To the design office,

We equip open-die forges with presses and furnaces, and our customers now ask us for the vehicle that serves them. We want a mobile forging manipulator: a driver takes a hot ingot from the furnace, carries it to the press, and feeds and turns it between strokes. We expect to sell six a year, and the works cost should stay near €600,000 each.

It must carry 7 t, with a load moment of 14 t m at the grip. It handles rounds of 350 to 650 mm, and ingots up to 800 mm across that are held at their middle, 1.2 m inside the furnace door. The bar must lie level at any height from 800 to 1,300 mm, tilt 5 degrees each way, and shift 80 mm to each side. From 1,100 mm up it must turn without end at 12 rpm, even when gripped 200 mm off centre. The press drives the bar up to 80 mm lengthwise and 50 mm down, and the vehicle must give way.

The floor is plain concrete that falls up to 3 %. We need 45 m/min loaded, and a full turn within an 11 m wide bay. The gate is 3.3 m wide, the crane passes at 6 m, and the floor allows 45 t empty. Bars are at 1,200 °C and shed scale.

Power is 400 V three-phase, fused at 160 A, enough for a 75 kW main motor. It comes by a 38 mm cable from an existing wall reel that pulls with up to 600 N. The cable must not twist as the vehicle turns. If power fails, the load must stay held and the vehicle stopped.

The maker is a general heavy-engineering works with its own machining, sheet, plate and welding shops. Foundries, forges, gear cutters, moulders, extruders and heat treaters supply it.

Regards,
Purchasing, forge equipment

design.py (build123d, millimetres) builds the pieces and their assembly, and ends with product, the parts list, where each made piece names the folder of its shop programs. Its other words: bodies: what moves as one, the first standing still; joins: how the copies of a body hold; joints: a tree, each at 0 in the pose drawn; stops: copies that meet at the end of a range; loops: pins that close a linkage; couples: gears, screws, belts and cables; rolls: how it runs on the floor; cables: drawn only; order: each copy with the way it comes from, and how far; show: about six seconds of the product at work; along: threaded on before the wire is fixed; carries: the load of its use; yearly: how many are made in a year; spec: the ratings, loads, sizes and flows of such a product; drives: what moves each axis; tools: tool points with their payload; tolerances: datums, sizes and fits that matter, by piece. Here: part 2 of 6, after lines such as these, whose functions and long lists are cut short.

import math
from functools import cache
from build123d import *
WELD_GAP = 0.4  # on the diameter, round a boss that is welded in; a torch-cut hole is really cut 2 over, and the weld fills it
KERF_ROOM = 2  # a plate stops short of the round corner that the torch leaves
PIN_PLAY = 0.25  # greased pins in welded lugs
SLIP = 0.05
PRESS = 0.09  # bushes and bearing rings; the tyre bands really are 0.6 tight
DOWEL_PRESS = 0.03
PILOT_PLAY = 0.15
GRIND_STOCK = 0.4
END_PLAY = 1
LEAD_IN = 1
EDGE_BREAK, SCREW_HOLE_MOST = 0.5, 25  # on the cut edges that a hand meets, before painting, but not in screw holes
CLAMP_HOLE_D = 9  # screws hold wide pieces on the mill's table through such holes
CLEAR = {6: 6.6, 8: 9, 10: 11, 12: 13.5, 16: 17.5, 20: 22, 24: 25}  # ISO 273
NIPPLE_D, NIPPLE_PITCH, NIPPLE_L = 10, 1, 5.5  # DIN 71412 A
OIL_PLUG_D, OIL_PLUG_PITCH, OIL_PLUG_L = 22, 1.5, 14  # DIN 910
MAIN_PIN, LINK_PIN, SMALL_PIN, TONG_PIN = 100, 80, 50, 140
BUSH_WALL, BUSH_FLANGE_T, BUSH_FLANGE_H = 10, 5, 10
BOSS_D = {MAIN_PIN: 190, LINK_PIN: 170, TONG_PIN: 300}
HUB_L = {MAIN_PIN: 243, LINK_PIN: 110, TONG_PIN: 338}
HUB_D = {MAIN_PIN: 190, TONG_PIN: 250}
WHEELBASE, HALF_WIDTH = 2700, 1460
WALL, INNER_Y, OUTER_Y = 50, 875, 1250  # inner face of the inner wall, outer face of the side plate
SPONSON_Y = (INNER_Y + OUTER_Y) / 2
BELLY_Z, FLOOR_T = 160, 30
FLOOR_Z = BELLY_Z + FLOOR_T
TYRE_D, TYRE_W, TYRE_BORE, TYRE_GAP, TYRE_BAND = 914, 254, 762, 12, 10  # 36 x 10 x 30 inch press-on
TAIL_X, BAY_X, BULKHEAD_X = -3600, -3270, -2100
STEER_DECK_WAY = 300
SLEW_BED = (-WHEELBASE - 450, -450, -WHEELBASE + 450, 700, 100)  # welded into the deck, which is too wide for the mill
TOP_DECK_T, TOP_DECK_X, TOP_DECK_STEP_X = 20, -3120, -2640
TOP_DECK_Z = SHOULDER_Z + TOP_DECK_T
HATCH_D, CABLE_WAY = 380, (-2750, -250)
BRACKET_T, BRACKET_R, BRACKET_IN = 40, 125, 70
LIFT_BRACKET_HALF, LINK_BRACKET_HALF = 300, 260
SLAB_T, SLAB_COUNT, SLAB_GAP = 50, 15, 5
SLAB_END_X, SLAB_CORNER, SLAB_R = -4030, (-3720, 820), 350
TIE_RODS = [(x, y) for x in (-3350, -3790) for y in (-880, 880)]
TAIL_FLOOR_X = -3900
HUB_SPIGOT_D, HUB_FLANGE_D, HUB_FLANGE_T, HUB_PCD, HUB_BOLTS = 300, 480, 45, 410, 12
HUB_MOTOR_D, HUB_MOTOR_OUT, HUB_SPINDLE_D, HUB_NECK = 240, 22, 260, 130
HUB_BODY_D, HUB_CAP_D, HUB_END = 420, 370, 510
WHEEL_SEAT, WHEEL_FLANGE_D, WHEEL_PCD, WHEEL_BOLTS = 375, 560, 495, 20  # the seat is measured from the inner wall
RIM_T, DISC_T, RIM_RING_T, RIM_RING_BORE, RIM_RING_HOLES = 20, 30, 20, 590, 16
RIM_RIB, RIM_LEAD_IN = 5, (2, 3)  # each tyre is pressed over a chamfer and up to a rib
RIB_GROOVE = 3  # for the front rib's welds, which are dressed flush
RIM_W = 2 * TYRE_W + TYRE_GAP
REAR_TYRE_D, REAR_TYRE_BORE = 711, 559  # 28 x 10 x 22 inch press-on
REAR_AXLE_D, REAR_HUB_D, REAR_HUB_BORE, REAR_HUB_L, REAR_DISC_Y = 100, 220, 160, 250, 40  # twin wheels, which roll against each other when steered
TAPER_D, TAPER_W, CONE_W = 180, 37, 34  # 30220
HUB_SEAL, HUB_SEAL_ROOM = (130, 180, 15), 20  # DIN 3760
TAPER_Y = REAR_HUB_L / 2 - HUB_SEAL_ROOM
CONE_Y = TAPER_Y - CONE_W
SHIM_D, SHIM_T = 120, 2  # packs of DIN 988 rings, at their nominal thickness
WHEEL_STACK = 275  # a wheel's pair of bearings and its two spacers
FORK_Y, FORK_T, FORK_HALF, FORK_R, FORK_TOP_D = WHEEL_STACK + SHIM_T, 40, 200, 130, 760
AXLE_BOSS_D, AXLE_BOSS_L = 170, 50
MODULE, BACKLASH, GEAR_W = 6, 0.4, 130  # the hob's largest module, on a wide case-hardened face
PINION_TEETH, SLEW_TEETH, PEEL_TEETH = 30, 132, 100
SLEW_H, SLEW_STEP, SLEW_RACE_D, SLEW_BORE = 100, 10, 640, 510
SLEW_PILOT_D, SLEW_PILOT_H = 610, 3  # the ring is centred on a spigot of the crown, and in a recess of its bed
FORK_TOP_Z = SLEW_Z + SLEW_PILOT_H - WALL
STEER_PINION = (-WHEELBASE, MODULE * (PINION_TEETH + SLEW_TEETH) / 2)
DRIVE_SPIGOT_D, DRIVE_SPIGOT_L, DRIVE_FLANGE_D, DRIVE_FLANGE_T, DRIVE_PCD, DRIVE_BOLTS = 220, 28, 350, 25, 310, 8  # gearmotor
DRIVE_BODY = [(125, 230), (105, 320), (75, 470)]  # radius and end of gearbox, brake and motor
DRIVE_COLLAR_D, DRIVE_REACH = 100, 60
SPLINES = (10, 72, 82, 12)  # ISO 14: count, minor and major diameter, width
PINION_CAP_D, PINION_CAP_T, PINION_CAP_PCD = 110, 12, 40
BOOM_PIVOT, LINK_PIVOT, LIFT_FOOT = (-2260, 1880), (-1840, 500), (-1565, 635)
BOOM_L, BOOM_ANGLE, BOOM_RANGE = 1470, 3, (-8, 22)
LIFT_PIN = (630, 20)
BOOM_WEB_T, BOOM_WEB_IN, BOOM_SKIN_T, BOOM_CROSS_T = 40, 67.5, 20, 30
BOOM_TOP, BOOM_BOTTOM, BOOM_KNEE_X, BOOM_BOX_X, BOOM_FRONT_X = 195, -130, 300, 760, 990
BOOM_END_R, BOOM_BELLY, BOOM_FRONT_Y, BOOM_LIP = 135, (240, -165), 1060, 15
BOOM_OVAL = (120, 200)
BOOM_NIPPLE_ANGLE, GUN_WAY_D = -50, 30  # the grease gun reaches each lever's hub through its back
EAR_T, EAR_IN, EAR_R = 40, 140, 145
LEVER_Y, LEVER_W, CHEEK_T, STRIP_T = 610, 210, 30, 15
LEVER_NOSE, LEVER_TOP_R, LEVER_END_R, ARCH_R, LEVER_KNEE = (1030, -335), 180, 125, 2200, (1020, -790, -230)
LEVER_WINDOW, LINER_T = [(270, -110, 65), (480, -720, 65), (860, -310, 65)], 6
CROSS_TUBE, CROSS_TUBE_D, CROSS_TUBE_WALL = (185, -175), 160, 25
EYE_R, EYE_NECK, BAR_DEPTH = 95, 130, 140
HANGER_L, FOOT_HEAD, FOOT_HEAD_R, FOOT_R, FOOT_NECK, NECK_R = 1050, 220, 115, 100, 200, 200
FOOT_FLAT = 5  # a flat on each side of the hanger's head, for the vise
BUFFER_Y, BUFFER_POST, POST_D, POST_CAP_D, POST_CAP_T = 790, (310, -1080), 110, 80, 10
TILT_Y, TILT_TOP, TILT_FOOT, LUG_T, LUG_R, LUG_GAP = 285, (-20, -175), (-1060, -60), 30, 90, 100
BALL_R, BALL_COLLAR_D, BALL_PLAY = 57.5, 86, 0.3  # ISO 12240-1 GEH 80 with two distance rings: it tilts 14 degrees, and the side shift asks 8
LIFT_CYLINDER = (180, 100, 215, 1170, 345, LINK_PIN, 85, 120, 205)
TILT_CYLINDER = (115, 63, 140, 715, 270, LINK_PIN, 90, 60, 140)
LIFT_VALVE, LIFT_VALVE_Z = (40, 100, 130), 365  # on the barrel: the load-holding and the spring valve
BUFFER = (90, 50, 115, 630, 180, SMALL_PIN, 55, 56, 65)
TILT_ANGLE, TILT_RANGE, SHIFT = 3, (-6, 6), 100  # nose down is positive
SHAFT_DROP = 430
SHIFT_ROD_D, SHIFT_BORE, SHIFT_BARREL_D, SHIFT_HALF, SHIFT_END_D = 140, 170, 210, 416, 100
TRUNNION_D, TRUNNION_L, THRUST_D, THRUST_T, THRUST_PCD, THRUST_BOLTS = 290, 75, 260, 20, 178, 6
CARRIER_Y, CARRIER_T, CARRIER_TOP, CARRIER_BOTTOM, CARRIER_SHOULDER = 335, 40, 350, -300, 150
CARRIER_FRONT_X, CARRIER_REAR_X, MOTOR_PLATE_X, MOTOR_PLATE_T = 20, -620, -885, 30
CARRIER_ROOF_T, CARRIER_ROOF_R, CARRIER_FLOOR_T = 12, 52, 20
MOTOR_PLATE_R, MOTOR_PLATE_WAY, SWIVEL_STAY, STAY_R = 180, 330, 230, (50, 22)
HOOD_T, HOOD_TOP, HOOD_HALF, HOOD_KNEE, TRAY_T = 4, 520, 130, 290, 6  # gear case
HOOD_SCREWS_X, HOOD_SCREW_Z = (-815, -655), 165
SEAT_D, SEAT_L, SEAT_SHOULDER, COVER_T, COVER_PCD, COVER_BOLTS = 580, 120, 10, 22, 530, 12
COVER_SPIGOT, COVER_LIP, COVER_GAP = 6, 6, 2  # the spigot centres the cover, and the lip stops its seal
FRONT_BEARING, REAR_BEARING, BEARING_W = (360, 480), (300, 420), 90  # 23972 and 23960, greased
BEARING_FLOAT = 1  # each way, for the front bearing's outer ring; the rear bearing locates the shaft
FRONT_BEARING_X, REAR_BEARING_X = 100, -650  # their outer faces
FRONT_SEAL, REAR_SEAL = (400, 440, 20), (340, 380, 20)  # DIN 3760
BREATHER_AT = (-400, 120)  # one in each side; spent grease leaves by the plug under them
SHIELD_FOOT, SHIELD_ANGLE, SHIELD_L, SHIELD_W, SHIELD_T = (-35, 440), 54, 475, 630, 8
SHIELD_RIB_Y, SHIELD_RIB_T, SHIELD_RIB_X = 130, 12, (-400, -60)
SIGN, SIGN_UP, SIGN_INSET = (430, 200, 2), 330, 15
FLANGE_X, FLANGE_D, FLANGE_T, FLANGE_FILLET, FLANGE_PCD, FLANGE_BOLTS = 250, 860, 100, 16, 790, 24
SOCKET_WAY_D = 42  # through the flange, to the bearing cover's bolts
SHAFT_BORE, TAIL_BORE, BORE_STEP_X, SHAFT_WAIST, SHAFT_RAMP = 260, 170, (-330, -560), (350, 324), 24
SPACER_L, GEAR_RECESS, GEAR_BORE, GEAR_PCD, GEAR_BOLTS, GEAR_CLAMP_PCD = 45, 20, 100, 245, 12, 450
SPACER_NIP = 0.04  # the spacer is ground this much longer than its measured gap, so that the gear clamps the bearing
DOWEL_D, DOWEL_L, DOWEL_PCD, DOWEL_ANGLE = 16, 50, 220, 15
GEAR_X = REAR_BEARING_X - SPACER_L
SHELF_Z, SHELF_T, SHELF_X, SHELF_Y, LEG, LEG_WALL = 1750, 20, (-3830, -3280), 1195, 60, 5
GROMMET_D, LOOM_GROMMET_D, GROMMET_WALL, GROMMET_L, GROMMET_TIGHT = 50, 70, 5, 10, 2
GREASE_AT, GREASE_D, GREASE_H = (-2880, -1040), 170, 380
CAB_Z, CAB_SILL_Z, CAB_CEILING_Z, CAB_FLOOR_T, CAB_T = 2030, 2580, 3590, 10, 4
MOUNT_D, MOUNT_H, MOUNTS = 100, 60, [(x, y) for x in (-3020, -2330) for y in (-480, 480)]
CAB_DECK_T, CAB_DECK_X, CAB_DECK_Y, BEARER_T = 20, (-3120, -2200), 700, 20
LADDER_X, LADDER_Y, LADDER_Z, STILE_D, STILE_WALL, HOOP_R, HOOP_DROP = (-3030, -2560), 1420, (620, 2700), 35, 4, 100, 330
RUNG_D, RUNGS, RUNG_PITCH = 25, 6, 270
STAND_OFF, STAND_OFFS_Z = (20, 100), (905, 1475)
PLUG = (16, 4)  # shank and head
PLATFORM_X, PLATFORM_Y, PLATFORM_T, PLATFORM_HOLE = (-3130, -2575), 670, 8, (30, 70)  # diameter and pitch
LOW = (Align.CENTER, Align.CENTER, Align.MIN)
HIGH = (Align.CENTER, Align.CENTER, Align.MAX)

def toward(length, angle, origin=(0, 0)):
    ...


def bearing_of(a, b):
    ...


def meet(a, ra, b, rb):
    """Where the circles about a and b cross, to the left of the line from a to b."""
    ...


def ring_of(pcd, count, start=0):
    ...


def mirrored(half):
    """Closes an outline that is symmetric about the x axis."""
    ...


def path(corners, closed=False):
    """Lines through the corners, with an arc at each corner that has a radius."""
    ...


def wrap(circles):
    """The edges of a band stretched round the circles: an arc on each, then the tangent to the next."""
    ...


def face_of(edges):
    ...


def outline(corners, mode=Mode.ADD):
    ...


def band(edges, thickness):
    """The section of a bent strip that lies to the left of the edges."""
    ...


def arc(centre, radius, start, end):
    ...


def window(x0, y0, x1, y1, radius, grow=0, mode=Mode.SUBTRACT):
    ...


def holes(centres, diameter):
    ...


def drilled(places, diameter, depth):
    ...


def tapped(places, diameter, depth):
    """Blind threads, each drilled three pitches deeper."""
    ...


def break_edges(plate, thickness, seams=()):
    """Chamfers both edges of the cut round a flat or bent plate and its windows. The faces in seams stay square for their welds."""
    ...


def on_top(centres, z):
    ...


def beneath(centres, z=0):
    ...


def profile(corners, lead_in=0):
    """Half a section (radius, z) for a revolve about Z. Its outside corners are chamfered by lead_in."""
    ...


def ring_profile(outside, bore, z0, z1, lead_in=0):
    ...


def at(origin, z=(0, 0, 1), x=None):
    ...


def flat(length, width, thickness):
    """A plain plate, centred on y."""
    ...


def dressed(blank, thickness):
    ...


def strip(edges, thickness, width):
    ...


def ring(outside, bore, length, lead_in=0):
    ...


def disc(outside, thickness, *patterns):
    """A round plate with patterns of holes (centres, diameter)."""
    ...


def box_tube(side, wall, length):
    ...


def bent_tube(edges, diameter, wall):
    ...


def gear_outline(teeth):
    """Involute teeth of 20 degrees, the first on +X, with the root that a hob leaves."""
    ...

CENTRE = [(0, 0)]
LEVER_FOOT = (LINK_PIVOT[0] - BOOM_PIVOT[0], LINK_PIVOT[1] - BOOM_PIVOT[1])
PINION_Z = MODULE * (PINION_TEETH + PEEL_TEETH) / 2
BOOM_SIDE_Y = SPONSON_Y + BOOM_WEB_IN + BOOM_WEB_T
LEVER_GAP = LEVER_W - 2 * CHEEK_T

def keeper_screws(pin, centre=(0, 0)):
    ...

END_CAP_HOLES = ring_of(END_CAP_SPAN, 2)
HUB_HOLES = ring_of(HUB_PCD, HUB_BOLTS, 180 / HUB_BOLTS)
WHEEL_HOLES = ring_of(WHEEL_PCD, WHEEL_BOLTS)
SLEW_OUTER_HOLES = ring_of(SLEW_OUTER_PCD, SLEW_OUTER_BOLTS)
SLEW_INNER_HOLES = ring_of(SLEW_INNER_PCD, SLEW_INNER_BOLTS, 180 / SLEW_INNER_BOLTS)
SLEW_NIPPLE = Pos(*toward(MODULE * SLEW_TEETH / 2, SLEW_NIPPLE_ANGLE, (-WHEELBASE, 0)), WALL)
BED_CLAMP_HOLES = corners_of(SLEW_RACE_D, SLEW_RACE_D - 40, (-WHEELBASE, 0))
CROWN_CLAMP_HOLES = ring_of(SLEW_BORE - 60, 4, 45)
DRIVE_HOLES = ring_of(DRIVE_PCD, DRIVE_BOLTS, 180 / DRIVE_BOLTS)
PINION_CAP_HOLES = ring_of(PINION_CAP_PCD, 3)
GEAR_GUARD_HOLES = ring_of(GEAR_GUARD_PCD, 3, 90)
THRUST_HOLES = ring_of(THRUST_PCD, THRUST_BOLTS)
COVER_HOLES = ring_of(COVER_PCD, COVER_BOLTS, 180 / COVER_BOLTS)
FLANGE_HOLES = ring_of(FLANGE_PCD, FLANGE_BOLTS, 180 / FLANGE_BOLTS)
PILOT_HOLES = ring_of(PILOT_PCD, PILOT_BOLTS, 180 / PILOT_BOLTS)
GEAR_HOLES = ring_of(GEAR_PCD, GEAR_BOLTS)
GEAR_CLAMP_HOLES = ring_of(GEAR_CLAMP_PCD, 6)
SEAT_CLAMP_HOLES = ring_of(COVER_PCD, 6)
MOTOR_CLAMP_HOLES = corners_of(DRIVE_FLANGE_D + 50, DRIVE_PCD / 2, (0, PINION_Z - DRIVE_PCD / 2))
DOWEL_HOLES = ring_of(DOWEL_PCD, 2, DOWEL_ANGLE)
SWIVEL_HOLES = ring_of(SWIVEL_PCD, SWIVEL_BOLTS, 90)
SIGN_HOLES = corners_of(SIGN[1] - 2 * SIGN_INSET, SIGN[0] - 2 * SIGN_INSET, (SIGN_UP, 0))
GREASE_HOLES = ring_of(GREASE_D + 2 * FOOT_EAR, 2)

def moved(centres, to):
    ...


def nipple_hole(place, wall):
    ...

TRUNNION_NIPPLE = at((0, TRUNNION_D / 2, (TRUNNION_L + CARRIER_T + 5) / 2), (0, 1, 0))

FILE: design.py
def make_steering_deck():
    with BuildPart() as plate:
        with BuildSketch():
            outline(mirrored([(BAY_X, -INNER_Y), (BULKHEAD_X, -INNER_Y)]))
            window(*SLEW_BED, grow=WELD_GAP / 2)
        extrude(amount=WALL)
    return plate.part


def make_slew_bed():
    with BuildPart() as plate:
        with BuildSketch():
            window(*SLEW_BED, mode=Mode.ADD)
            holes([(-WHEELBASE, 0)], STEER_DECK_WAY)
            holes(moved(SLEW_INNER_HOLES, (-WHEELBASE, 0)), CLEAR[20])
            holes([STEER_PINION], DRIVE_SPIGOT_D + PILOT_PLAY)
            holes(moved(DRIVE_HOLES, STEER_PINION), 16)
            holes(BED_CLAMP_HOLES, CLAMP_HOLE_D)
        extrude(amount=WALL)
        drilled(beneath([(-WHEELBASE, 0)]), SLEW_RACE_D + PILOT_PLAY, SLEW_PILOT_H)
        nipple_hole(SLEW_NIPPLE, WALL)
    return plate.part


def make_top_deck():
    with BuildPart() as plate:
        with BuildSketch():
            outline(mirrored([(TOP_DECK_X, -OUTER_Y), (TOP_DECK_STEP_X, -OUTER_Y), (TOP_DECK_STEP_X, -INNER_Y, 2), (BULKHEAD_X + WALL, -INNER_Y)]))
            holes([STEER_PINION], HATCH_D)
            holes([CABLE_WAY], LOOM_GROMMET_D)
            holes(moved(GREASE_HOLES, GREASE_AT), 10)
        extrude(amount=TOP_DECK_T)
        break_edges(plate, TOP_DECK_T)
    return plate.part


def bracket(half, reach):
    """A lug on a foot 2 x half long, with its pin at the origin and its foot at -reach."""
    with BuildPart() as plate:
        with BuildSketch():
            add(face_of(wrap([(-half, -reach, 0), (half, -reach, 0), (half, 30 - reach, 0), (0, 0, BRACKET_R), (-half, 30 - reach, 0)])))
            holes(CENTRE, BOSS_D[LINK_PIN] + WELD_GAP)
        extrude(amount=BRACKET_T)
        break_edges(plate, BRACKET_T)
    return plate.part


def make_lift_bracket():
    return bracket(LIFT_BRACKET_HALF, LIFT_FOOT[1] - FLOOR_Z)


def make_link_bracket():
    return bracket(LINK_BRACKET_HALF, LINK_PIVOT[0] - BULKHEAD_X - WALL)


def make_tail_floor():
    with BuildPart() as plate:
        with BuildSketch():
            outline(mirrored([(TAIL_FLOOR_X, -SLAB_CORNER[1] - 100, 100), (TAIL_X - 40, -OUTER_Y, 40), (BAY_X, -OUTER_Y)]))
            holes(TIE_RODS, CLEAR[24])
        extrude(amount=FLOOR_T)
        break_edges(plate, FLOOR_T)
    return plate.part


def make_counterweight_slab():
    side = OUTER_Y - WALL - SLAB_GAP
    with BuildPart() as slab:
        with BuildSketch():
            outline(mirrored([(SLAB_END_X, -SLAB_CORNER[1], SLAB_R), (SLAB_CORNER[0], -side, SLAB_R), (BAY_X - SLAB_GAP, -side)]))
            holes(TIE_RODS, CLEAR[24])
        extrude(amount=SLAB_T)
        break_edges(slab, SLAB_T)
    return slab.part


def make_cab_bearer():
    height = CAB_Z - MOUNT_H - CAB_DECK_T - TOP_DECK_Z
    with BuildPart() as plate:
        with BuildSketch():
            outline([(CAB_DECK_X[0], 0), (CAB_DECK_X[1], 0), (CAB_DECK_X[1], height), (CAB_DECK_X[0], height)])
            window(CAB_DECK_X[0] + 150, -height, CAB_DECK_X[1] - 180, height - 110, 80)
        extrude(amount=BEARER_T)
    return plate.part


def make_cab_deck():
    with BuildPart() as plate:
        with BuildSketch():
            outline(mirrored([(CAB_DECK_X[0], -CAB_DECK_Y - BEARER_T, 20), (CAB_DECK_X[1], -CAB_DECK_Y - BEARER_T, 20)]))
            holes(MOUNTS, CLEAR[16])
            holes([CABLE_WAY], LOOM_GROMMET_D)
            holes([STEER_PINION], HATCH_D - 20)
        extrude(amount=CAB_DECK_T)
        break_edges(plate, CAB_DECK_T)
    return plate.part


def stile_path():
    rise = LADDER_Z[1] - LADDER_Z[0] - HOOP_R
    return [Edge.make_line((0, 0), (0, rise)), arc((HOOP_R, rise), HOOP_R, 180, 0), Edge.make_line((2 * HOOP_R, rise), (2 * HOOP_R, rise - HOOP_DROP))]


def make_ladder_stile():
    return bent_tube(stile_path(), STILE_D, STILE_WALL)


def make_tube_plug():
    shank = (STILE_D - 2 * STILE_WALL + PRESS) / 2
    with BuildPart() as plug:
        revolve(profile([(0, -PLUG[0]), (shank, -PLUG[0]), (shank, 0), (STILE_D / 2, 0), (STILE_D / 2, PLUG[1]), (0, PLUG[1])], LEAD_IN), Axis.Z)
    return plug.part


def make_ladder_rung():
    return ring(RUNG_D, 0, LADDER_X[1] - LADDER_X[0] - STILE_D)


def make_ladder_stand_off():
    with BuildPart() as bar:
        Box(*STAND_OFF, LADDER_Y - STILE_D / 2 - OUTER_Y, align=LOW)
    return bar.part


def make_platform():
    """Level with the tower's top; scale and oil fall through its holes."""
    (x0, x1), end, edge, (d, pitch) = PLATFORM_X, LADDER_Y + RUNG_D / 2, LADDER_Y - STILE_D, PLATFORM_HOLE
    with BuildPart() as plate:
        with BuildSketch():
            outline([(x0, PLATFORM_Y), (x1, PLATFORM_Y), (x1, edge), (LADDER_X[1] - STILE_D, edge, 5), (LADDER_X[1] - STILE_D, end), (LADDER_X[0] + STILE_D, end), (LADDER_X[0] + STILE_D, edge, 5), (x0, edge)])
            with Locations(((x0 + x1) / 2, (PLATFORM_Y + edge) / 2)):
                with GridLocations(pitch, pitch, (x1 - x0) // pitch, (edge - PLATFORM_Y) // pitch):
                    Circle(d / 2, mode=Mode.SUBTRACT)
        extrude(amount=PLATFORM_T)
        break_edges(plate, PLATFORM_T)
    return plate.part


def make_platform_post():
    return box_tube(LEG, LEG_WALL, CAB_Z - PLATFORM_T - TOP_DECK_Z)


# ======== Wheels and steering
def tyre(outside, bore):
    """A solid tread, bonded to its steel band."""
    half, band_r = TYRE_W / 2, bore / 2 + TYRE_BAND
    with BuildPart() as rubber:
        with BuildSketch(Plane.XZ):
            outline(mirrored([(band_r, 3 - half), (outside / 2, 16 - half, 22)]))
        revolve(axis=Axis.Z)
    return rubber.part


def tyre_band(bore):
    with BuildPart() as steel:
        revolve(ring_profile(bore + 2 * TYRE_BAND, bore - PRESS, -TYRE_W / 2, TYRE_W / 2, LEAD_IN), Axis.Z)
    return steel.part


def make_front_tyre():
    return tyre(TYRE_D, TYRE_BORE)


def make_front_tyre_band():
    return tyre_band(TYRE_BORE)


def make_rear_tyre():
    return tyre(REAR_TYRE_D, REAR_TYRE_BORE)


def make_rear_tyre_band():
    return tyre_band(REAR_TYRE_BORE)


def rim_bore(tyre_bore):
    return tyre_bore + 2 * (GRIND_STOCK - RIM_T)


def rim_seat(tyre_bore):
    """(radius, z) from the land under the rib outward."""
    r, foot, end = tyre_bore / 2, TYRE_GAP / 2, RIM_W / 2
    return [(r + GRIND_STOCK, foot), (r, foot), (r, end - RIM_LEAD_IN[1]), (r - RIM_LEAD_IN[0], end)]


def make_front_rim():
    with BuildPart() as rim:
        revolve(profile(mirrored([*rim_seat(TYRE_BORE), (rim_bore(TYRE_BORE) / 2, RIM_W / 2)])), Axis.Z)
    return rim.part


def make_rear_rim():
    bore = rim_bore(REAR_TYRE_BORE) / 2
    with BuildPart() as rim:
        revolve(profile([(bore, 0), (REAR_TYRE_BORE / 2 + GRIND_STOCK, 0), *rim_seat(REAR_TYRE_BORE), (bore, RIM_W / 2)]), Axis.Z)
    return rim.part


def rim_rib(tyre_bore, width):
    bore = tyre_bore + 2 * GRIND_STOCK + WELD_GAP
    return ring(bore + 2 * RIM_RIB, bore, width)


def make_front_rim_rib():
    with BuildPart() as rib:
        add(rim_rib(TYRE_BORE, TYRE_GAP))
        chamfer(rib.edges().filter_by(GeomType.CIRCLE).sort_by(SortBy.RADIUS)[:2], RIB_GROOVE)
    return rib.part


def make_rear_rim_rib():
    return rim_rib(REAR_TYRE_BORE, TYRE_GAP / 2)


def make_front_wheel_disc():
    return disc(rim_bore(TYRE_BORE) - WELD_GAP, DISC_T, (CENTRE, HUB_BODY_D + WELD_GAP), (WHEEL_HOLES, CLEAR[24]))


def make_rim_ring():
    bore = rim_bore(TYRE_BORE)
    with BuildPart() as plate:
        add(disc(bore - WELD_GAP, RIM_RING_T, (CENTRE, RIM_RING_BORE), (ring_of((bore + RIM_RING_BORE) / 2, RIM_RING_HOLES), CLEAR[20])))
        chamfer(plate.edges().filter_by(GeomType.CIRCLE), EDGE_BREAK)
    return plate.part


def make_rear_wheel_disc():
    return disc(rim_bore(REAR_TYRE_BORE) - WELD_GAP, DISC_T, (CENTRE, REAR_HUB_D + WELD_GAP), (ring_of((REAR_HUB_D + REAR_TYRE_BORE) / 2 - RIM_T, 4), 60))


def hub_spindle(play=0):
    r = HUB_SPINDLE_D / 2 + play
    return [(r, HUB_NECK + play), (r, 200 - play), (r + 25, 200 - play), (r + 25, 260 + play), (r, 260 + play), (r, HUB_END - 90 + play), (0, HUB_END - 90 + play)]


def make_hub_drive_case():
    end = -WALL - HUB_MOTOR_OUT
    with BuildPart() as case:
        revolve(profile([(0, end), (HUB_MOTOR_D / 2, end), (HUB_MOTOR_D / 2, 8 - WALL), (HUB_SPIGOT_D / 2, 8 - WALL), (HUB_SPIGOT_D / 2, 0), (HUB_FLANGE_D / 2, 0), (HUB_FLANGE_D / 2, HUB_FLANGE_T),
                         (HUB_CAP_D / 2, HUB_FLANGE_T), (HUB_CAP_D / 2, HUB_NECK), *hub_spindle()]), Axis.Z)
        drilled(on_top(HUB_HOLES, HUB_FLANGE_T), 24, HUB_FLANGE_T)
    return case.part


def make_hub_drive_output():
    body, flange, seat = HUB_BODY_D / 2, WHEEL_FLANGE_D / 2, WHEEL_SEAT - HUB_FLANGE_T
    with BuildPart() as drum:
        revolve(profile([(0, HUB_END), (HUB_CAP_D / 2 - 15, HUB_END), (HUB_CAP_D / 2, HUB_END - 15), (HUB_CAP_D / 2, HUB_END - 40), (body - 3, HUB_END - 40), (body, HUB_END - 43), (body, WHEEL_SEAT), (flange, WHEEL_SEAT),
                         (flange, seat), (body, seat), (body, HUB_NECK + 0.2), *hub_spindle(0.2)]), Axis.Z)
        drilled(on_top(WHEEL_HOLES, WHEEL_SEAT), 24, HUB_FLANGE_T)
        with BuildSketch(Plane.XY.offset(HUB_END)):  # cover screws and oil plugs
            with Locations(*ring_of(HUB_CAP_D - 70, 12), *ring_of(120, 2)):
                RegularPolygon(11, 6)
        extrude(amount=8)
    return drum.part


def make_rear_hub():
    half, seat, cup = REAR_HUB_L / 2, TAPER_Y - TAPER_W, (TAPER_D - PRESS) / 2
    with BuildPart() as tube:
        revolve(profile(mirrored([(REAR_HUB_BORE / 2, -seat), (cup, -seat), (cup, -half), (REAR_HUB_D / 2, -half)]), LEAD_IN), Axis.Z)
    return tube.part


def make_taper_bearing_cone():
    with BuildPart() as cone:  # with its rollers; the large end is up
        revolve(profile([(REAR_AXLE_D / 2, TAPER_W - CONE_W), (74, TAPER_W - CONE_W), (82, TAPER_W - 8), (76, TAPER_W), (REAR_AXLE_D / 2, TAPER_W)]), Axis.Z)
    return cone.part


def make_taper_bearing_cup():
    with BuildPart() as cup:
        revolve(profile([(74.1, 0), (TAPER_D / 2, 0), (TAPER_D / 2, TAPER_W - 8), (82.1, TAPER_W - 8), (74.1, TAPER_W - CONE_W)]), Axis.Z)
    return cup.part


def make_cone_sleeve():
    """With the bearing shim it holds a wheel's two cones apart, so that the end caps don't load the rollers."""
    return ring(SHIM_D, REAR_AXLE_D + PIN_PLAY, 2 * CONE_Y - SHIM_T, LEAD_IN)


def make_bearing_shim():
    """Picked for its own wheel: a thicker pack gives more end play."""
    return ring(SHIM_D, REAR_AXLE_D + PIN_PLAY, SHIM_T)


def make_fork_shim():
    """Under each outer spacer, picked so that the two wheels just slide into the fork as it was welded."""
    return make_bearing_shim()


def make_axle_spacer():
    """The seal runs on it."""
    return ring(HUB_SEAL[0], REAR_AXLE_D + PIN_PLAY, WHEEL_STACK / 2 - TAPER_Y, LEAD_IN)


def make_rear_axle():
    """It ends short of each boss's face, so that the end caps clamp bosses, shims, spacers, cones and sleeves."""
    half = WHEEL_STACK + AXLE_BOSS_L
    with BuildPart() as axle:
        Cylinder(REAR_AXLE_D / 2, 2 * half)
        tapped([*on_top(END_CAP_HOLES, half), *beneath(END_CAP_HOLES, -half)], 16, 35)
    return axle.part


def make_fork_leg():
    top = FORK_TOP_Z - REAR_TYRE_D / 2
    with BuildPart() as plate:
        with BuildSketch():
            add(face_of(wrap([(0, 0, FORK_R), (FORK_HALF, top - 60, 0), (FORK_HALF, top, 0), (-FORK_HALF, top, 0), (-FORK_HALF, top - 60, 0)])))
            holes(CENTRE, AXLE_BOSS_D + WELD_GAP)
        extrude(amount=FORK_T)
    return plate.part


def make_axle_boss():
    return ring(AXLE_BOSS_D, REAR_AXLE_D + PIN_PLAY, AXLE_BOSS_L, LEAD_IN)


def make_fork_crown():
    with BuildPart() as plate:
        add(disc(FORK_TOP_D, WALL, (SLEW_OUTER_HOLES, CLEAR[20]), (CROWN_CLAMP_HOLES, CLAMP_HOLE_D)))
        revolve(ring_profile(FORK_TOP_D + 2, SLEW_PILOT_D - PILOT_PLAY, WALL - SLEW_PILOT_H, WALL), Axis.Z, mode=Mode.SUBTRACT)
    return plate.part


def slew_race(play):
    r, mid = SLEW_RACE_D / 2 + play, SLEW_H / 2
    return [(r, mid - 14), (r + 14, mid), (r, mid + 14)]


def make_slewing_ring_inner():
    with BuildPart() as race:
        revolve(profile([(SLEW_BORE / 2, SLEW_STEP), (SLEW_RACE_D / 2, SLEW_STEP), *slew_race(0), (SLEW_RACE_D / 2, SLEW_H), (SLEW_BORE / 2, SLEW_H)]), Axis.Z)
        drilled(on_top(SLEW_INNER_HOLES, SLEW_H), 20, 50)
    return race.part

def make_slewing_ring_outer():
    with BuildPart() as race:
        extrude(gear_outline(SLEW_TEETH), SLEW_H - SLEW_STEP)
        revolve(profile([(0, 0), (SLEW_PILOT_D / 2 + LEAD_IN, 0), (SLEW_PILOT_D / 2, LEAD_IN), (SLEW_PILOT_D / 2, SLEW_STEP - 2), (SLEW_RACE_D / 2 + 0.3, SLEW_STEP - 2), *slew_race(0.3), (SLEW_RACE_D / 2 + 0.3, SLEW_H), (0, SLEW_H)]), Axis.Z, mode=Mode.SUBTRACT)
        drilled(beneath(SLEW_OUTER_HOLES), 20, 50)
    return race.part


def drive_journal(play=0):
    r = DRIVE_COLLAR_D / 2 + play
    return [(r, 40 - play), (r + 25, 40 - play), (r + 25, 100 + play), (0, 100 + play)]


def make_gearmotor_case():
    """Planetary gearbox, brake and piston motor, from the flange's face upward."""
    steps, z = [], DRIVE_FLANGE_T
    for radius, end in DRIVE_BODY:
        steps, z = [*steps, (radius, z), (radius, end)], end
    with BuildPart() as case:
        revolve(profile([(DRIVE_COLLAR_D / 2 + 0.1, -DRIVE_SPIGOT_L), (DRIVE_SPIGOT_D / 2, -DRIVE_SPIGOT_L), (DRIVE_SPIGOT_D / 2, 0), (DRIVE_FLANGE_D / 2, 0), (DRIVE_FLANGE_D / 2, DRIVE_FLANGE_T), *steps, (0, z), *drive_journal(0.1)[::-1]], LEAD_IN), Axis.Z)
        drilled(on_top(DRIVE_HOLES, DRIVE_FLANGE_T), CLEAR[16], DRIVE_FLANGE_T)
    return case.part


def splines(play=0, tip_play=0):
    count, minor, major, width = SPLINES
    with BuildSketch() as section:
        Circle((minor - play) / 2)
        with PolarLocations(0, count):
            Rectangle(major / 2 - tip_play, width - play, align=(Align.MIN, Align.CENTER))
    return section.sketch


DRIVE_END = END_PLAY - DRIVE_REACH - GEAR_W


def make_gearmotor_shaft():
    section = splines(SLIP, END_PLAY / 2)
    with BuildPart() as shaft:
        revolve(profile([(0, -DRIVE_REACH), (DRIVE_COLLAR_D / 2, -DRIVE_REACH), *drive_journal()], LEAD_IN), Axis.Z)
        extrude(Pos(0, 0, DRIVE_END) * section, GEAR_W - END_PLAY)
        drilled(beneath(PINION_CAP_HOLES, DRIVE_END), 10, 22)
    return shaft.part


def make_pinion():
    section = splines()
    with BuildPart() as pinion:
        extrude(gear_outline(PINION_TEETH), GEAR_W)
        extrude(section, GEAR_W, mode=Mode.SUBTRACT)
    return pinion.part


def make_pinion_cap():
    return disc(PINION_CAP_D, PINION_CAP_T, (PINION_CAP_HOLES, CLEAR[10]))


# ======== Boom, levers, links and cylinders
def boom_web_wrap():
    return wrap([(0, 0, BOOM_END_R), (*BOOM_BELLY, 0), (BOOM_BOX_X, BOOM_BOTTOM, 0), (BOOM_BOX_X, BOOM_TOP, 0), (BOOM_KNEE_X, BOOM_TOP, 0)])


def make_boom_web():
    with BuildPart() as plate:
        with BuildSketch():
            add(face_of(boom_web_wrap()))
            holes(CENTRE, HUB_D[MAIN_PIN] + WELD_GAP)
            holes([LIFT_PIN], BOSS_D[LINK_PIN] + WELD_GAP)
        extrude(amount=BOOM_WEB_T)
        break_edges(plate, BOOM_WEB_T)
    return plate.part


def heel_path():
    heel, *_, slope = boom_web_wrap()
    return [slope.trim(0.03, 1), heel]


def make_boom_heel_strip():
    return strip(heel_path(), STRIP_T, 2 * BOOM_WEB_IN)


def make_boom_rear_web():
    return dressed(flat(BOOM_TOP - BOOM_BOTTOM, 2 * BOOM_SIDE_Y, BOOM_CROSS_T), BOOM_CROSS_T)


def make_boom_front_web():
    return dressed(flat(BOOM_TOP - BOOM_BOTTOM, 2 * BOOM_FRONT_Y, BOOM_CROSS_T), BOOM_CROSS_T)


BOOM_CORNER = ((BOOM_BOX_X + BOOM_CROSS_T, BOOM_SIDE_Y), (BOOM_FRONT_X - BOOM_CROSS_T, BOOM_FRONT_Y))
BOOM_CORNER_ANGLE = bearing_of(*BOOM_CORNER)
BOOM_CORNER_SET = STRIP_T * math.tan(math.radians(-BOOM_CORNER_ANGLE))  # its square edge stands clear of the rear web


def make_boom_corner_plate():
    length = math.dist(*BOOM_CORNER) - BOOM_CORNER_SET
    with BuildPart() as plate:
        with BuildSketch():
            Rectangle(length, BOOM_TOP - BOOM_BOTTOM)
            SlotOverall(BOOM_OVAL[1], BOOM_OVAL[0], rotation=90, mode=Mode.SUBTRACT)
        extrude(amount=STRIP_T)
        break_edges(plate, STRIP_T, seams=[plate.faces().sort_by(Axis.X)[end] for end in (0, -1)])
    return plate.part


def make_boom_diaphragm():
    return flat(BOOM_FRONT_X - BOOM_BOX_X - 2 * BOOM_CROSS_T, BOOM_TOP - BOOM_BOTTOM, EAR_T)


def boom_plan():
    return [(BOOM_BOX_X + BOOM_CROSS_T, -BOOM_SIDE_Y - BOOM_LIP, 30), (BOOM_FRONT_X + BOOM_LIP, -BOOM_FRONT_Y, 30)]


def make_boom_top_skin():
    arm = SPONSON_Y - BOOM_WEB_IN - BOOM_WEB_T - BOOM_LIP
    with BuildPart() as plate:
        with BuildSketch():
            outline(mirrored([(BOOM_BOX_X - BOOM_LIP, -arm, 150), (BOOM_KNEE_X, -arm, 10), (BOOM_KNEE_X, -BOOM_SIDE_Y - BOOM_LIP, 10), *boom_plan()]))
        extrude(amount=BOOM_SKIN_T)
        break_edges(plate, BOOM_SKIN_T)
    return plate.part


def make_boom_bottom_skin():
    with BuildPart() as plate:
        with BuildSketch():
            outline(mirrored([(BOOM_BOX_X, -BOOM_SIDE_Y - BOOM_LIP), *boom_plan()]))
        extrude(amount=BOOM_SKIN_T)
        break_edges(plate, BOOM_SKIN_T)
    return plate.part


def make_boom_ear():
    root = BOOM_FRONT_X + 2 * BOOM_LIP
    with BuildPart() as plate:
        with BuildSketch():
            add(face_of(wrap([(BOOM_FRONT_X, BOOM_BOTTOM, 0), (root, BOOM_BOTTOM, 0), (BOOM_L, 0, EAR_R), (root, BOOM_TOP, 0), (BOOM_FRONT_X, BOOM_TOP, 0)])))
            holes([(BOOM_L, 0)], BOSS_D[MAIN_PIN] + WELD_GAP)
        extrude(amount=EAR_T)
        break_edges(plate, EAR_T)
    return plate.part


def lever_wrap():
    """Top arc, back, foot, front leg, knee, throat, nose and arch, from the boom's pin."""
    arch = meet(LEVER_NOSE, ARCH_R - LEVER_END_R, (0, 0), ARCH_R - LEVER_TOP_R)
    return wrap([(0, 0, LEVER_TOP_R), (*LEVER_FOOT, LEVER_END_R), LEVER_KNEE, (*LEVER_NOSE, LEVER_END_R), (*arch, ARCH_R)])


def make_lever_cheek():
    with BuildPart() as plate:
        with BuildSketch():
            add(face_of(lever_wrap()))
            outline(LEVER_WINDOW, Mode.SUBTRACT)
            holes(CENTRE, HUB_D[MAIN_PIN] + WELD_GAP)
            holes([LEVER_NOSE, LEVER_FOOT], BOSS_D[LINK_PIN] + WELD_GAP)
        extrude(amount=CHEEK_T)
        break_edges(plate, CHEEK_T)
    return plate.part


def arch_path():
    return [lever_wrap()[-1].trim(0.09, 0.999)]


def make_lever_arch_strip():
    return strip(arch_path(), STRIP_T, LEVER_GAP)


def lever_back_path():
    top, back, *_ = lever_wrap()
    return [top, back.trim(0, 0.84)]


def gun_way():
    back = lever_back_path()[1]
    return Location(Plane(back @ 0 + (back % 0) * GUN_WAY_D + Vector(0, 0, LEVER_GAP / 2), z_dir=(back % 0).cross(Vector(0, 0, 1))))


def make_lever_back_strip():
    with BuildPart() as bent:
        extrude(band(lever_back_path(), STRIP_T), LEVER_GAP)
        drilled([gun_way()], GUN_WAY_D, STRIP_T)
    return bent.part


def lever_front_path():
    leg, knee = lever_wrap()[3:5]
    return [leg.trim(0.15, 1), knee]


def make_lever_front_strip():
    return strip(lever_front_path(), STRIP_T, LEVER_GAP)


def liner_path():
    first, side, *rest = path(LEVER_WINDOW[::-1], closed=True)
    return [side.trim(0.501, 1), *rest, first, side.trim(0, 0.499)]


def make_lever_liner():
    return strip(liner_path(), LINER_T, LEVER_GAP)


def make_cross_tube():
    return ring(CROSS_TUBE_D, CROSS_TUBE_D - 2 * CROSS_TUBE_WALL, 2 * LEVER_Y - LEVER_W)


def make_tilt_top_lug():
    with BuildPart() as plate:
        with BuildSketch():
            add(face_of(wrap([(*TILT_TOP, LUG_R), (*CROSS_TUBE, CROSS_TUBE_D / 2 + LUG_T)])))
            holes([CROSS_TUBE], CROSS_TUBE_D + WELD_GAP)
            holes([TILT_TOP], LINK_PIN)
            holes(keeper_screws(LINK_PIN, TILT_TOP), 12)
        extrude(amount=LUG_T)
    return plate.part


def buffer_post(root_y):
    """A stud that carries one eye of a buffer, outside the lever."""
    shoulder, pin = BUFFER_Y - BUFFER[7] / 2 - END_PLAY / 2 - root_y, (SMALL_PIN - PIN_PLAY) / 2
    end = shoulder + BUFFER[7] + END_PLAY
    with BuildPart() as post:
        revolve(profile([(0, 0), (POST_D / 2, 0), (POST_D / 2, shoulder), (pin, shoulder), (pin, end), (0, end)], LEAD_IN), Axis.Z)
        tapped(on_top(CENTRE, end), 16, 35)
    return post.part


def make_lever_post():
    return buffer_post(LEVER_Y + LEVER_W / 2)


def make_hanger_post():
    return buffer_post(LEVER_Y + HUB_L[LINK_PIN] / 2)


def make_post_cap():
    return disc(POST_CAP_D, POST_CAP_T, (CENTRE, CLEAR[16]))


EYE_BORE = LINK_PIN + 2 * BUSH_WALL


def eye_bore(centre, bore=EYE_BORE):
    """The seat for two bushes, with a lead-in at each mouth."""
    r, z = bore / 2, HUB_L[LINK_PIN]
    with BuildPart() as cutter:
        revolve(profile([(0, 0), (r + LEAD_IN, 0), (r, LEAD_IN), (r, z - LEAD_IN), (r + LEAD_IN, z), (0, z)]), Axis.Z)
    return Pos(*centre) * cutter.part


def make_rod_eye():
    half = BAR_DEPTH / 2
    with BuildPart() as eye:
        with BuildSketch():
            add(face_of(wrap([(0, 0, EYE_R), (EYE_NECK, -half, 0), (EYE_NECK, half, 0)])))
        extrude(amount=HUB_L[LINK_PIN])
        add(eye_bore((0, 0)), mode=Mode.SUBTRACT)
        nipple_hole(EYE_NIPPLE, EYE_R - EYE_BORE / 2)
    return eye.part


EYE_NIPPLE = at((-EYE_R, 0, HUB_L[LINK_PIN] / 2), (-1, 0, 0))


def make_link_bar():
    """The load keeps the lower links in compression, so their eyes bear on the bar's ends."""
    return flat(BOOM_L - 2 * EYE_NECK, BAR_DEPTH, HUB_L[LINK_PIN])


def make_hanger():
    """In one piece, from its top eye along X."""
    half, head = BAR_DEPTH / 2, HANGER_L - FOOT_HEAD
    side = [(EYE_NECK + half, -half - NECK_R, -NECK_R), (head - FOOT_NECK, -half - NECK_R, -NECK_R), (head, 0, FOOT_HEAD_R)]
    with BuildPart() as link:
        with BuildSketch():
            add(face_of(wrap([(0, 0, EYE_R), *side, (HANGER_L, 0, FOOT_R), *[(x, -y, r) for x, y, r in reversed(side)]])))
            Rectangle(4 * HANGER_L, 2 * (FOOT_HEAD_R - FOOT_FLAT), mode=Mode.INTERSECT)
        extrude(amount=HUB_L[LINK_PIN])
        break_edges(link, HUB_L[LINK_PIN])
        add([eye_bore((0, 0)), eye_bore((HANGER_L, 0))], mode=Mode.SUBTRACT)
        nipple_hole(EYE_NIPPLE, EYE_R - EYE_BORE / 2)
    return link.part


def cylinder_eye(size, z, way, ball):
    """An eye on a pin along Y, with a plain bush or the seat of a spherical bearing."""
    pin, radius, width, neck = size[5:]
    with BuildPart() as eye:
        with Locations(Pos(0, 0, z) * Rot(90, 0, 0)):
            Cylinder(radius, width)
        with Locations((0, 0, z + way * neck / 2)):
            Box(1.2 * radius, width, neck)
        with Locations(Pos(0, 0, z) * Rot(90, 0, 0)):
            if ball:
                Sphere(BALL_R + BALL_PLAY, mode=Mode.SUBTRACT)
            else:
                Cylinder(pin / 2, width, mode=Mode.SUBTRACT)
    return eye.part


def cylinder_stations(size):
    """From the base pin: the bottom of the bore, its end at the gland, the front of the barrel, and the piston's length."""
    bore, _, _, closed, stroke, *_, neck = size
    piston, bottom = bore // 2, neck + bore // 4
    return bottom, bottom + piston + stroke, closed - neck - 10, piston


def cylinder_ports(size):
    bottom, top, *_ = cylinder_stations(size)
    return [(size[2] / 2 + 25, 0, z) for z in (bottom + 15, top - 15)]


def barrel_of(size, ball=False):
    bore, rod, tube, *_, neck = size
    bottom, top, front, _ = cylinder_stations(size)
    with BuildPart() as barrel:
        revolve(profile([(0, neck), (tube / 2, neck), (tube / 2, front), (rod / 2 + 0.1, front), (rod / 2 + 0.1, top), (bore / 2, top), (bore / 2, bottom), (0, bottom)], 2), Axis.Z)
        add(cylinder_eye(size, 0, 1, ball))
        with Locations(*[at(port, (1, 0, 0)) for port in cylinder_ports(size)]):
            Cylinder(22, 25 + (tube - bore) / 4, align=HIGH)
    return barrel.part


def rod_of(size, ball=False):
    """Drawn closed, in the barrel's coordinates."""
    bore, rod, _, closed, *_, neck = size
    bottom, _, _, piston = cylinder_stations(size)
    with BuildPart() as ram:
        revolve(profile([(0, bottom), (bore / 2 - 0.1, bottom), (bore / 2 - 0.1, bottom + piston), (rod / 2, bottom + piston), (rod / 2, closed - neck), (0, closed - neck)]), Axis.Z)
        add(cylinder_eye(size, closed, -1, ball))
    return ram.part


def make_lift_barrel():
    with BuildPart() as barrel:
        add(barrel_of(LIFT_CYLINDER))
        with Locations((cylinder_ports(LIFT_CYLINDER)[0][0], 0, LIFT_VALVE_Z)):
            Box(*LIFT_VALVE, align=(Align.MAX, Align.CENTER, Align.CENTER))
    return barrel.part


def make_lift_rod():
    return rod_of(LIFT_CYLINDER)


def make_tilt_barrel():
    return barrel_of(TILT_CYLINDER, ball=True)


def make_tilt_rod():
    return rod_of(TILT_CYLINDER, ball=True)


def make_tilt_ball():
    with BuildPart() as ball:
        Sphere(BALL_R)
        Cylinder(BALL_COLLAR_D / 2, LUG_GAP - END_PLAY / 2)
        Cylinder(LINK_PIN / 2, 2 * LUG_GAP, mode=Mode.SUBTRACT)
    return ball.part


def make_buffer_barrel():
    return barrel_of(BUFFER)


def make_buffer_rod():
    return rod_of(BUFFER)


# ======== Carrier
SHIFT_PISTON = 40  # half its length
SHIFT_ROD_END = LEVER_Y + HUB_L[LINK_PIN] / 2 - END_PLAY
CARRIER_SIDE_TOP = CARRIER_TOP - CARRIER_SHOULDER
CARRIER_L = CARRIER_FRONT_X - CARRIER_REAR_X - WALL


def make_shift_barrel():
    chamber = SHIFT_PISTON + SHIFT + END_PLAY / 4
    with BuildPart() as barrel:
        revolve(profile(mirrored([(SHIFT_BORE / 2, -chamber), (SHIFT_ROD_D / 2 + 0.1, -chamber), (SHIFT_ROD_D / 2 + 0.1, -SHIFT_HALF), (SHIFT_BARREL_D / 2, -SHIFT_HALF)]), LEAD_IN), Axis.Z)
        drilled([*on_top(THRUST_HOLES, SHIFT_HALF), *beneath(THRUST_HOLES, -SHIFT_HALF)], 12, 30)
    return barrel.part


def make_shift_rod():
    shoulder, end = LEVER_Y - HUB_L[LINK_PIN] / 2, (SHIFT_END_D - SLIP) / 2
    with BuildPart() as rod:
        revolve(profile(mirrored([(0, -SHIFT_ROD_END), (end, -SHIFT_ROD_END), (end, -shoulder), (SHIFT_ROD_D / 2, -shoulder), (SHIFT_ROD_D / 2, -SHIFT_PISTON), (SHIFT_BORE / 2 - 0.1, -SHIFT_PISTON)]), LEAD_IN), Axis.Z)
        drilled([*on_top(END_CAP_HOLES, SHIFT_ROD_END), *beneath(END_CAP_HOLES, -SHIFT_ROD_END)], 16, 40)
    return rod.part


def make_trunnion_boss():
    with BuildPart() as collar:
        revolve(ring_profile(TRUNNION_D, SHIFT_BARREL_D + PIN_PLAY + 2 * BUSH_WALL, 0, TRUNNION_L, LEAD_IN), Axis.Z)
        nipple_hole(TRUNNION_NIPPLE, (TRUNNION_D - SHIFT_BARREL_D) / 2)
    return collar.part


def make_thrust_ring():
    return disc(THRUST_D, THRUST_T, (CENTRE, SHIFT_ROD_D + 4), (THRUST_HOLES, CLEAR[12]))


def carrier_profile(radius=()):
    half = [(CARRIER_Y, CARRIER_SIDE_TOP), (CARRIER_Y - CARRIER_SHOULDER, CARRIER_TOP, *radius)]
    return [*half, *[(-y, z, *r) for y, z, *r in reversed(half)]]


SEAT_NIPPLE = at((0, CARRIER_TOP, FRONT_BEARING_X - BEARING_W / 2 - CARRIER_FRONT_X), (0, 1, 0))  # over the bearing's grease groove


def make_carrier_end_plate():
    with BuildPart() as plate:
        with BuildSketch():
            outline([*carrier_profile([CARRIER_ROOF_R]), (-CARRIER_Y, CARRIER_BOTTOM - CARRIER_FLOOR_T), (CARRIER_Y, CARRIER_BOTTOM - CARRIER_FLOOR_T)])
            holes(CENTRE, SEAT_D + WELD_GAP)
        extrude(amount=WALL)
        nipple_hole(SEAT_NIPPLE, CARRIER_TOP - SEAT_D / 2)
    return plate.part


def make_carrier_side():
    front, lug = CARRIER_FRONT_X + WALL, TRUNNION_D / 2 + 30
    with BuildPart() as plate:
        with BuildSketch():
            add(face_of(wrap([(0, -SHAFT_DROP, lug), (front + 60, -170, -50), (front, CARRIER_SIDE_TOP, 0), (MOTOR_PLATE_X, CARRIER_SIDE_TOP, 0), (-1030, 170, -100), (*TILT_FOOT, LUG_R), (MOTOR_PLATE_X, CARRIER_BOTTOM - CARRIER_FLOOR_T, 0), (-520, -520, -200)])))
            holes([(0, -SHAFT_DROP)], TRUNNION_D + WELD_GAP)
            holes([TILT_FOOT], LINK_PIN)
            holes([(x, HOOD_SCREW_Z) for x in HOOD_SCREWS_X], 10)
            holes([BREATHER_AT], OIL_PLUG_D)
        extrude(amount=CARRIER_T)
        break_edges(plate, CARRIER_T, seams=plate.faces().group_by(Axis.Y)[-1])
    return plate.part


def carrier_roof_path():
    return path(carrier_profile([CARRIER_ROOF_R]))


def make_carrier_roof():
    return strip(carrier_roof_path(), CARRIER_ROOF_T, CARRIER_L)


def make_carrier_floor():
    with BuildPart() as plate:
        add(flat(CARRIER_L, 2 * CARRIER_Y, CARRIER_FLOOR_T))
        drilled(beneath([(BREATHER_AT[0] - CARRIER_REAR_X - WALL, 0)]), OIL_PLUG_D, CARRIER_FLOOR_T)
    return plate.part


def make_motor_plate():
    bottom = CARRIER_BOTTOM - CARRIER_FLOOR_T
    with BuildPart() as plate:
        with BuildSketch():
            edge = [(CARRIER_Y, bottom, 0), (CARRIER_Y, CARRIER_SIDE_TOP + KERF_ROOM, 0), (HOOD_Y, CARRIER_SIDE_TOP + KERF_ROOM, 0), (HOOD_Y, HOOD_KNEE, 0)]
            outline([(y, z) for y, z, _ in [*edge, *[(-y, z, r) for y, z, r in reversed(edge)]]])
            add(face_of(wrap([edge[-1], (0, PINION_Z, MOTOR_PLATE_R), (-HOOD_Y, HOOD_KNEE, 0)])))
            holes(CENTRE, MOTOR_PLATE_WAY)
            holes(MOTOR_CLAMP_HOLES, CLAMP_HOLE_D)
            holes([(0, PINION_Z)], DRIVE_SPIGOT_D + PILOT_PLAY)
            holes([*moved(DRIVE_HOLES, (0, PINION_Z)), (0, -SWIVEL_STAY)], 16)
            holes(GEAR_GUARD_HOLES, 8)
        extrude(amount=MOTOR_PLATE_T)
    return plate.part


def make_tilt_foot_lug():
    with BuildPart() as plate:
        with BuildSketch():
            add(face_of(wrap([(*TILT_FOOT, LUG_R), (MOTOR_PLATE_X, TILT_FOOT[1] - 180, 0), (MOTOR_PLATE_X, TILT_FOOT[1] + 130, 0)])))
            holes([TILT_FOOT], LINK_PIN)
            holes(keeper_screws(LINK_PIN, TILT_FOOT), 12)
        extrude(amount=LUG_T)
    return plate.part


HOOD_X = (MOTOR_PLATE_X + MOTOR_PLATE_T + 2, CARRIER_REAR_X - HOOD_T - 2)
HOOD_Y = CARRIER_Y + CARRIER_T + HOOD_T


def hood_corners(foot):
    half = [(HOOD_Y, foot), (HOOD_Y, HOOD_KNEE, 3 * HOOD_T), (HOOD_HALF, HOOD_TOP, 3 * HOOD_T)]
    return [*half, *[(-y, z, *r) for y, z, *r in reversed(half)]]


def hood_path():
    return path(hood_corners(HOOD_SCREW_Z - 25))


HOOD_NIPPLE = at((0, HOOD_TOP, GEAR_X - GEAR_W / 2 - HOOD_X[0]), (0, 1, 0))  # it drops grease on the pinion


def make_gear_hood():
    with BuildPart() as hood:
        extrude(band(hood_path(), HOOD_T), HOOD_X[1] - HOOD_X[0])
        drilled([at((HOOD_Y, HOOD_SCREW_Z, x - HOOD_X[0]), (1, 0, 0)) for x in HOOD_SCREWS_X], CLEAR[10], 2 * HOOD_Y)
        nipple_hole(HOOD_NIPPLE, HOOD_T)
    return hood.part


def make_hood_front():
    """It closes the hood above the carrier's end plate."""
    with BuildPart() as plate:
        with BuildSketch():
            outline([*hood_corners(CARRIER_SIDE_TOP + HOOD_T), *[(y, z + HOOD_T, *r) for y, z, *r in reversed(carrier_profile([CARRIER_ROOF_R]))]])
        extrude(amount=HOOD_T)
    return plate.part


def make_gear_tray():
    return flat(CARRIER_REAR_X - MOTOR_PLATE_X - MOTOR_PLATE_T, 2 * CARRIER_Y, TRAY_T)


def seat_groove(play):
    return at((0, SEAT_D / 2, -COVER_SPIGOT - play - BEARING_W / 2), (0, 1, 0))


def bearing_seat(bearing, play):
    """Its open end is at z = 0, and it reaches down. The outer ring has play each way between shoulder and cover."""
    r, shoulder, depth = (bearing[1] + PILOT_PLAY) / 2, bearing[1] / 2 - SEAT_SHOULDER, COVER_SPIGOT + BEARING_W + 2 * play
    with BuildPart() as seat:
        revolve(profile([(r + LEAD_IN, 0), (r, -LEAD_IN), (r, -depth), (shoulder, -depth), (shoulder, -SEAT_L), (SEAT_D / 2, -SEAT_L), (SEAT_D / 2, 0)]), Axis.Z)
        tapped(on_top(COVER_HOLES, 0), 16, 32)
        drilled(on_top(SEAT_CLAMP_HOLES, 0), CLAMP_HOLE_D, SEAT_L)
        drilled([seat_groove(play)], NIPPLE_D - NIPPLE_PITCH, SEAT_D / 2 - shoulder)
    return seat.part


def make_front_bearing_seat():
    return bearing_seat(FRONT_BEARING, BEARING_FLOAT)


def make_rear_bearing_seat():
    return bearing_seat(REAR_BEARING, 0)


def roller_track(bearing, play):
    r = bearing[1] / 2 - 20 + play
    return [(r, -BEARING_W + 8), (r + 5, -BEARING_W / 2), (r, -8)]


def bearing_inner(bearing):
    """The inner ring of a spherical roller bearing, with its rollers."""
    bore, land = bearing[0] / 2, bearing[0] / 2 + 18
    with BuildPart() as race:
        revolve(profile([(bore, -BEARING_W), (land, -BEARING_W), (land, 8 - BEARING_W), *roller_track(bearing, 0), (land, -8), (land, 0), (bore, 0)], 2), Axis.Z)
    return race.part


def bearing_outer(bearing):
    r = bearing[1] / 2
    with BuildPart() as race:
        revolve(profile([(r, 0), (r, -BEARING_W), (r - 19, -BEARING_W), *roller_track(bearing, 0.15), (r - 19, 0)], 2), Axis.Z)
    return race.part


def make_front_bearing_inner():
    return bearing_inner(FRONT_BEARING)


def make_front_bearing_outer():
    return bearing_outer(FRONT_BEARING)


def make_rear_bearing_inner():
    return bearing_inner(REAR_BEARING)


def make_rear_bearing_outer():
    return bearing_outer(REAR_BEARING)


def bearing_cover(bearing, seal):
    """It lies on its seat at z = 0; the seal is pressed in from that side."""
    outside, spigot, recess, lip, floor = SEAT_D / 2 - 5, bearing[1] / 2, seal[1] / 2, seal[0] / 2 + COVER_GAP, COVER_T - COVER_LIP
    nose = [(spigot, LEAD_IN - COVER_SPIGOT), (spigot - LEAD_IN, -COVER_SPIGOT), (recess + LEAD_IN, -COVER_SPIGOT), (recess, LEAD_IN - COVER_SPIGOT)]
    with BuildPart() as cover:
        revolve(profile([(lip, floor), (lip, COVER_T), (outside, COVER_T), (outside, 0), (spigot, 0), *nose, (recess, floor)]), Axis.Z)
        drilled(on_top(COVER_HOLES, COVER_T), CLEAR[16], COVER_T)
    return cover.part


def make_front_bearing_cover():
    return bearing_cover(FRONT_BEARING, FRONT_SEAL)


def make_rear_bearing_cover():
    return bearing_cover(REAR_BEARING, REAR_SEAL)


def lip_seal(size):
    bore, outside, width = size[0] / 2, size[1] / 2, size[2]
    with BuildPart() as seal:
        revolve(profile([(outside, 0), (outside, width), (bore + 3, width), (bore, 6), (bore, 4), (bore + 6, 4), (bore + 7, width - 4), (outside - 4, width - 4), (outside - 4, 0)]), Axis.Z)
    return seal.part


def make_front_shaft_seal():
    return lip_seal(FRONT_SEAL)


def make_rear_shaft_seal():
    return lip_seal(REAR_SEAL)


def make_hub_seal():
    return lip_seal(HUB_SEAL)


def make_shield():
    with BuildPart() as plate:
        with BuildSketch():
            window(0, -SHIELD_W / 2, SHIELD_L, SHIELD_W / 2, 10, mode=Mode.ADD)
            holes(SIGN_HOLES, 6)
        extrude(amount=SHIELD_T)
        break_edges(plate, SHIELD_T)
    return plate.part


def make_shield_rib():
    with BuildPart() as plate:
        with BuildSketch():
            outline([(SHIELD_RIB_X[0], CARRIER_TOP), (SHIELD_RIB_X[1], CARRIER_TOP), toward(20, 180 - SHIELD_ANGLE, SHIELD_FOOT), toward(SHIELD_L - 40, 180 - SHIELD_ANGLE, SHIELD_FOOT)])
        extrude(amount=SHIELD_RIB_T)
    return plate.part


def make_name_plate():
    with BuildPart() as plate:
        with BuildSketch():
            with Locations((SIGN_UP, 0)):
                RectangleRounded(SIGN[1], SIGN[0], 8)
            holes(SIGN_HOLES, CLEAR[6])
        extrude(amount=SIGN[2])
        break_edges(plate, SIGN[2])
    return plate.part


# ======== Peel shaft: z of these pieces is x of the carrier
SHAFT_END_X = GEAR_X - GEAR_RECESS
FLANGE_BACK_X, FRONT_SEAT_X, REAR_SHOULDER_X = FLANGE_X - FLANGE_T, FRONT_BEARING_X - BEARING_W, REAR_BEARING_X + BEARING_W
SHAFT_HOLLOW = [(TAIL_BORE / 2, BORE_STEP_X[1]), (SHAFT_BORE / 2, BORE_STEP_X[0])]


def shaft_outside():
    """(radius, z) from the flange's rim to the tail. A ramp leads the front bearing onto its seat."""
    collar, front, rear, waist = FRONT_SEAL[0] / 2, (FRONT_BEARING[0] + PRESS) / 2, (REAR_BEARING[0] + PRESS) / 2, [d / 2 for d in SHAFT_WAIST]
    return [(FLANGE_D / 2, FLANGE_BACK_X), (collar, FLANGE_BACK_X, FLANGE_FILLET), (collar, FRONT_BEARING_X + 2 * LEAD_IN), (collar - 2 * LEAD_IN, FRONT_BEARING_X), (front, FRONT_BEARING_X, 1.5), (front, FRONT_SEAT_X),
            (waist[0], FRONT_SEAT_X - SHAFT_RAMP), (waist[1], REAR_SHOULDER_X), (rear, REAR_SHOULDER_X, 1.5), (rear, SHAFT_END_X + LEAD_IN), (rear - LEAD_IN, SHAFT_END_X), (TAIL_BORE / 2, SHAFT_END_X)]


def make_peel_shaft():
    with BuildPart() as shaft:
        with BuildSketch(Plane.XZ):
            outline([(SHAFT_BORE / 2, FLANGE_X), (FLANGE_D / 2, FLANGE_X), *shaft_outside(), *SHAFT_HOLLOW])
        revolve(axis=Axis.Z)
        drilled(on_top(FLANGE_HOLES, FLANGE_X), 24, FLANGE_T)
        drilled(on_top(COVER_HOLES, FLANGE_X), SOCKET_WAY_D, FLANGE_T)
        tapped(on_top(PILOT_HOLES, FLANGE_X), 16, 38)
        tapped(beneath(GEAR_HOLES, SHAFT_END_X), 20, 46)
        drilled(beneath(DOWEL_HOLES, SHAFT_END_X), DOWEL_D - DOWEL_PRESS, DOWEL_L / 2 + 5)
    return shaft.part


def make_spacer_ring():
    """Shrunk on; the rear seal runs on it."""
    return ring(REAR_SEAL[0], REAR_BEARING[0], SPACER_L + SPACER_NIP, LEAD_IN)


def make_peel_gear():
    web = GEAR_W - GEAR_RECESS
    with BuildPart() as gear:
        extrude(gear_outline(PEEL_TEETH), GEAR_W)
        drilled(on_top(CENTRE, GEAR_W), REAR_BEARING[0] + PRESS + PILOT_PLAY, GEAR_RECESS)
        drilled(on_top(CENTRE, web), GEAR_BORE, web)
        drilled(on_top(GEAR_HOLES, web), CLEAR[20], web)
        drilled(on_top(DOWEL_HOLES, web), DOWEL_D, web)
        drilled(on_top(GEAR_CLAMP_HOLES, GEAR_W), CLAMP_HOLE_D, GEAR_W)
        tapped(beneath(SWIVEL_HOLES), 12, 25)
    return gear.part


def make_dowel():
    return ring(DOWEL_D, 0, DOWEL_L, LEAD_IN)
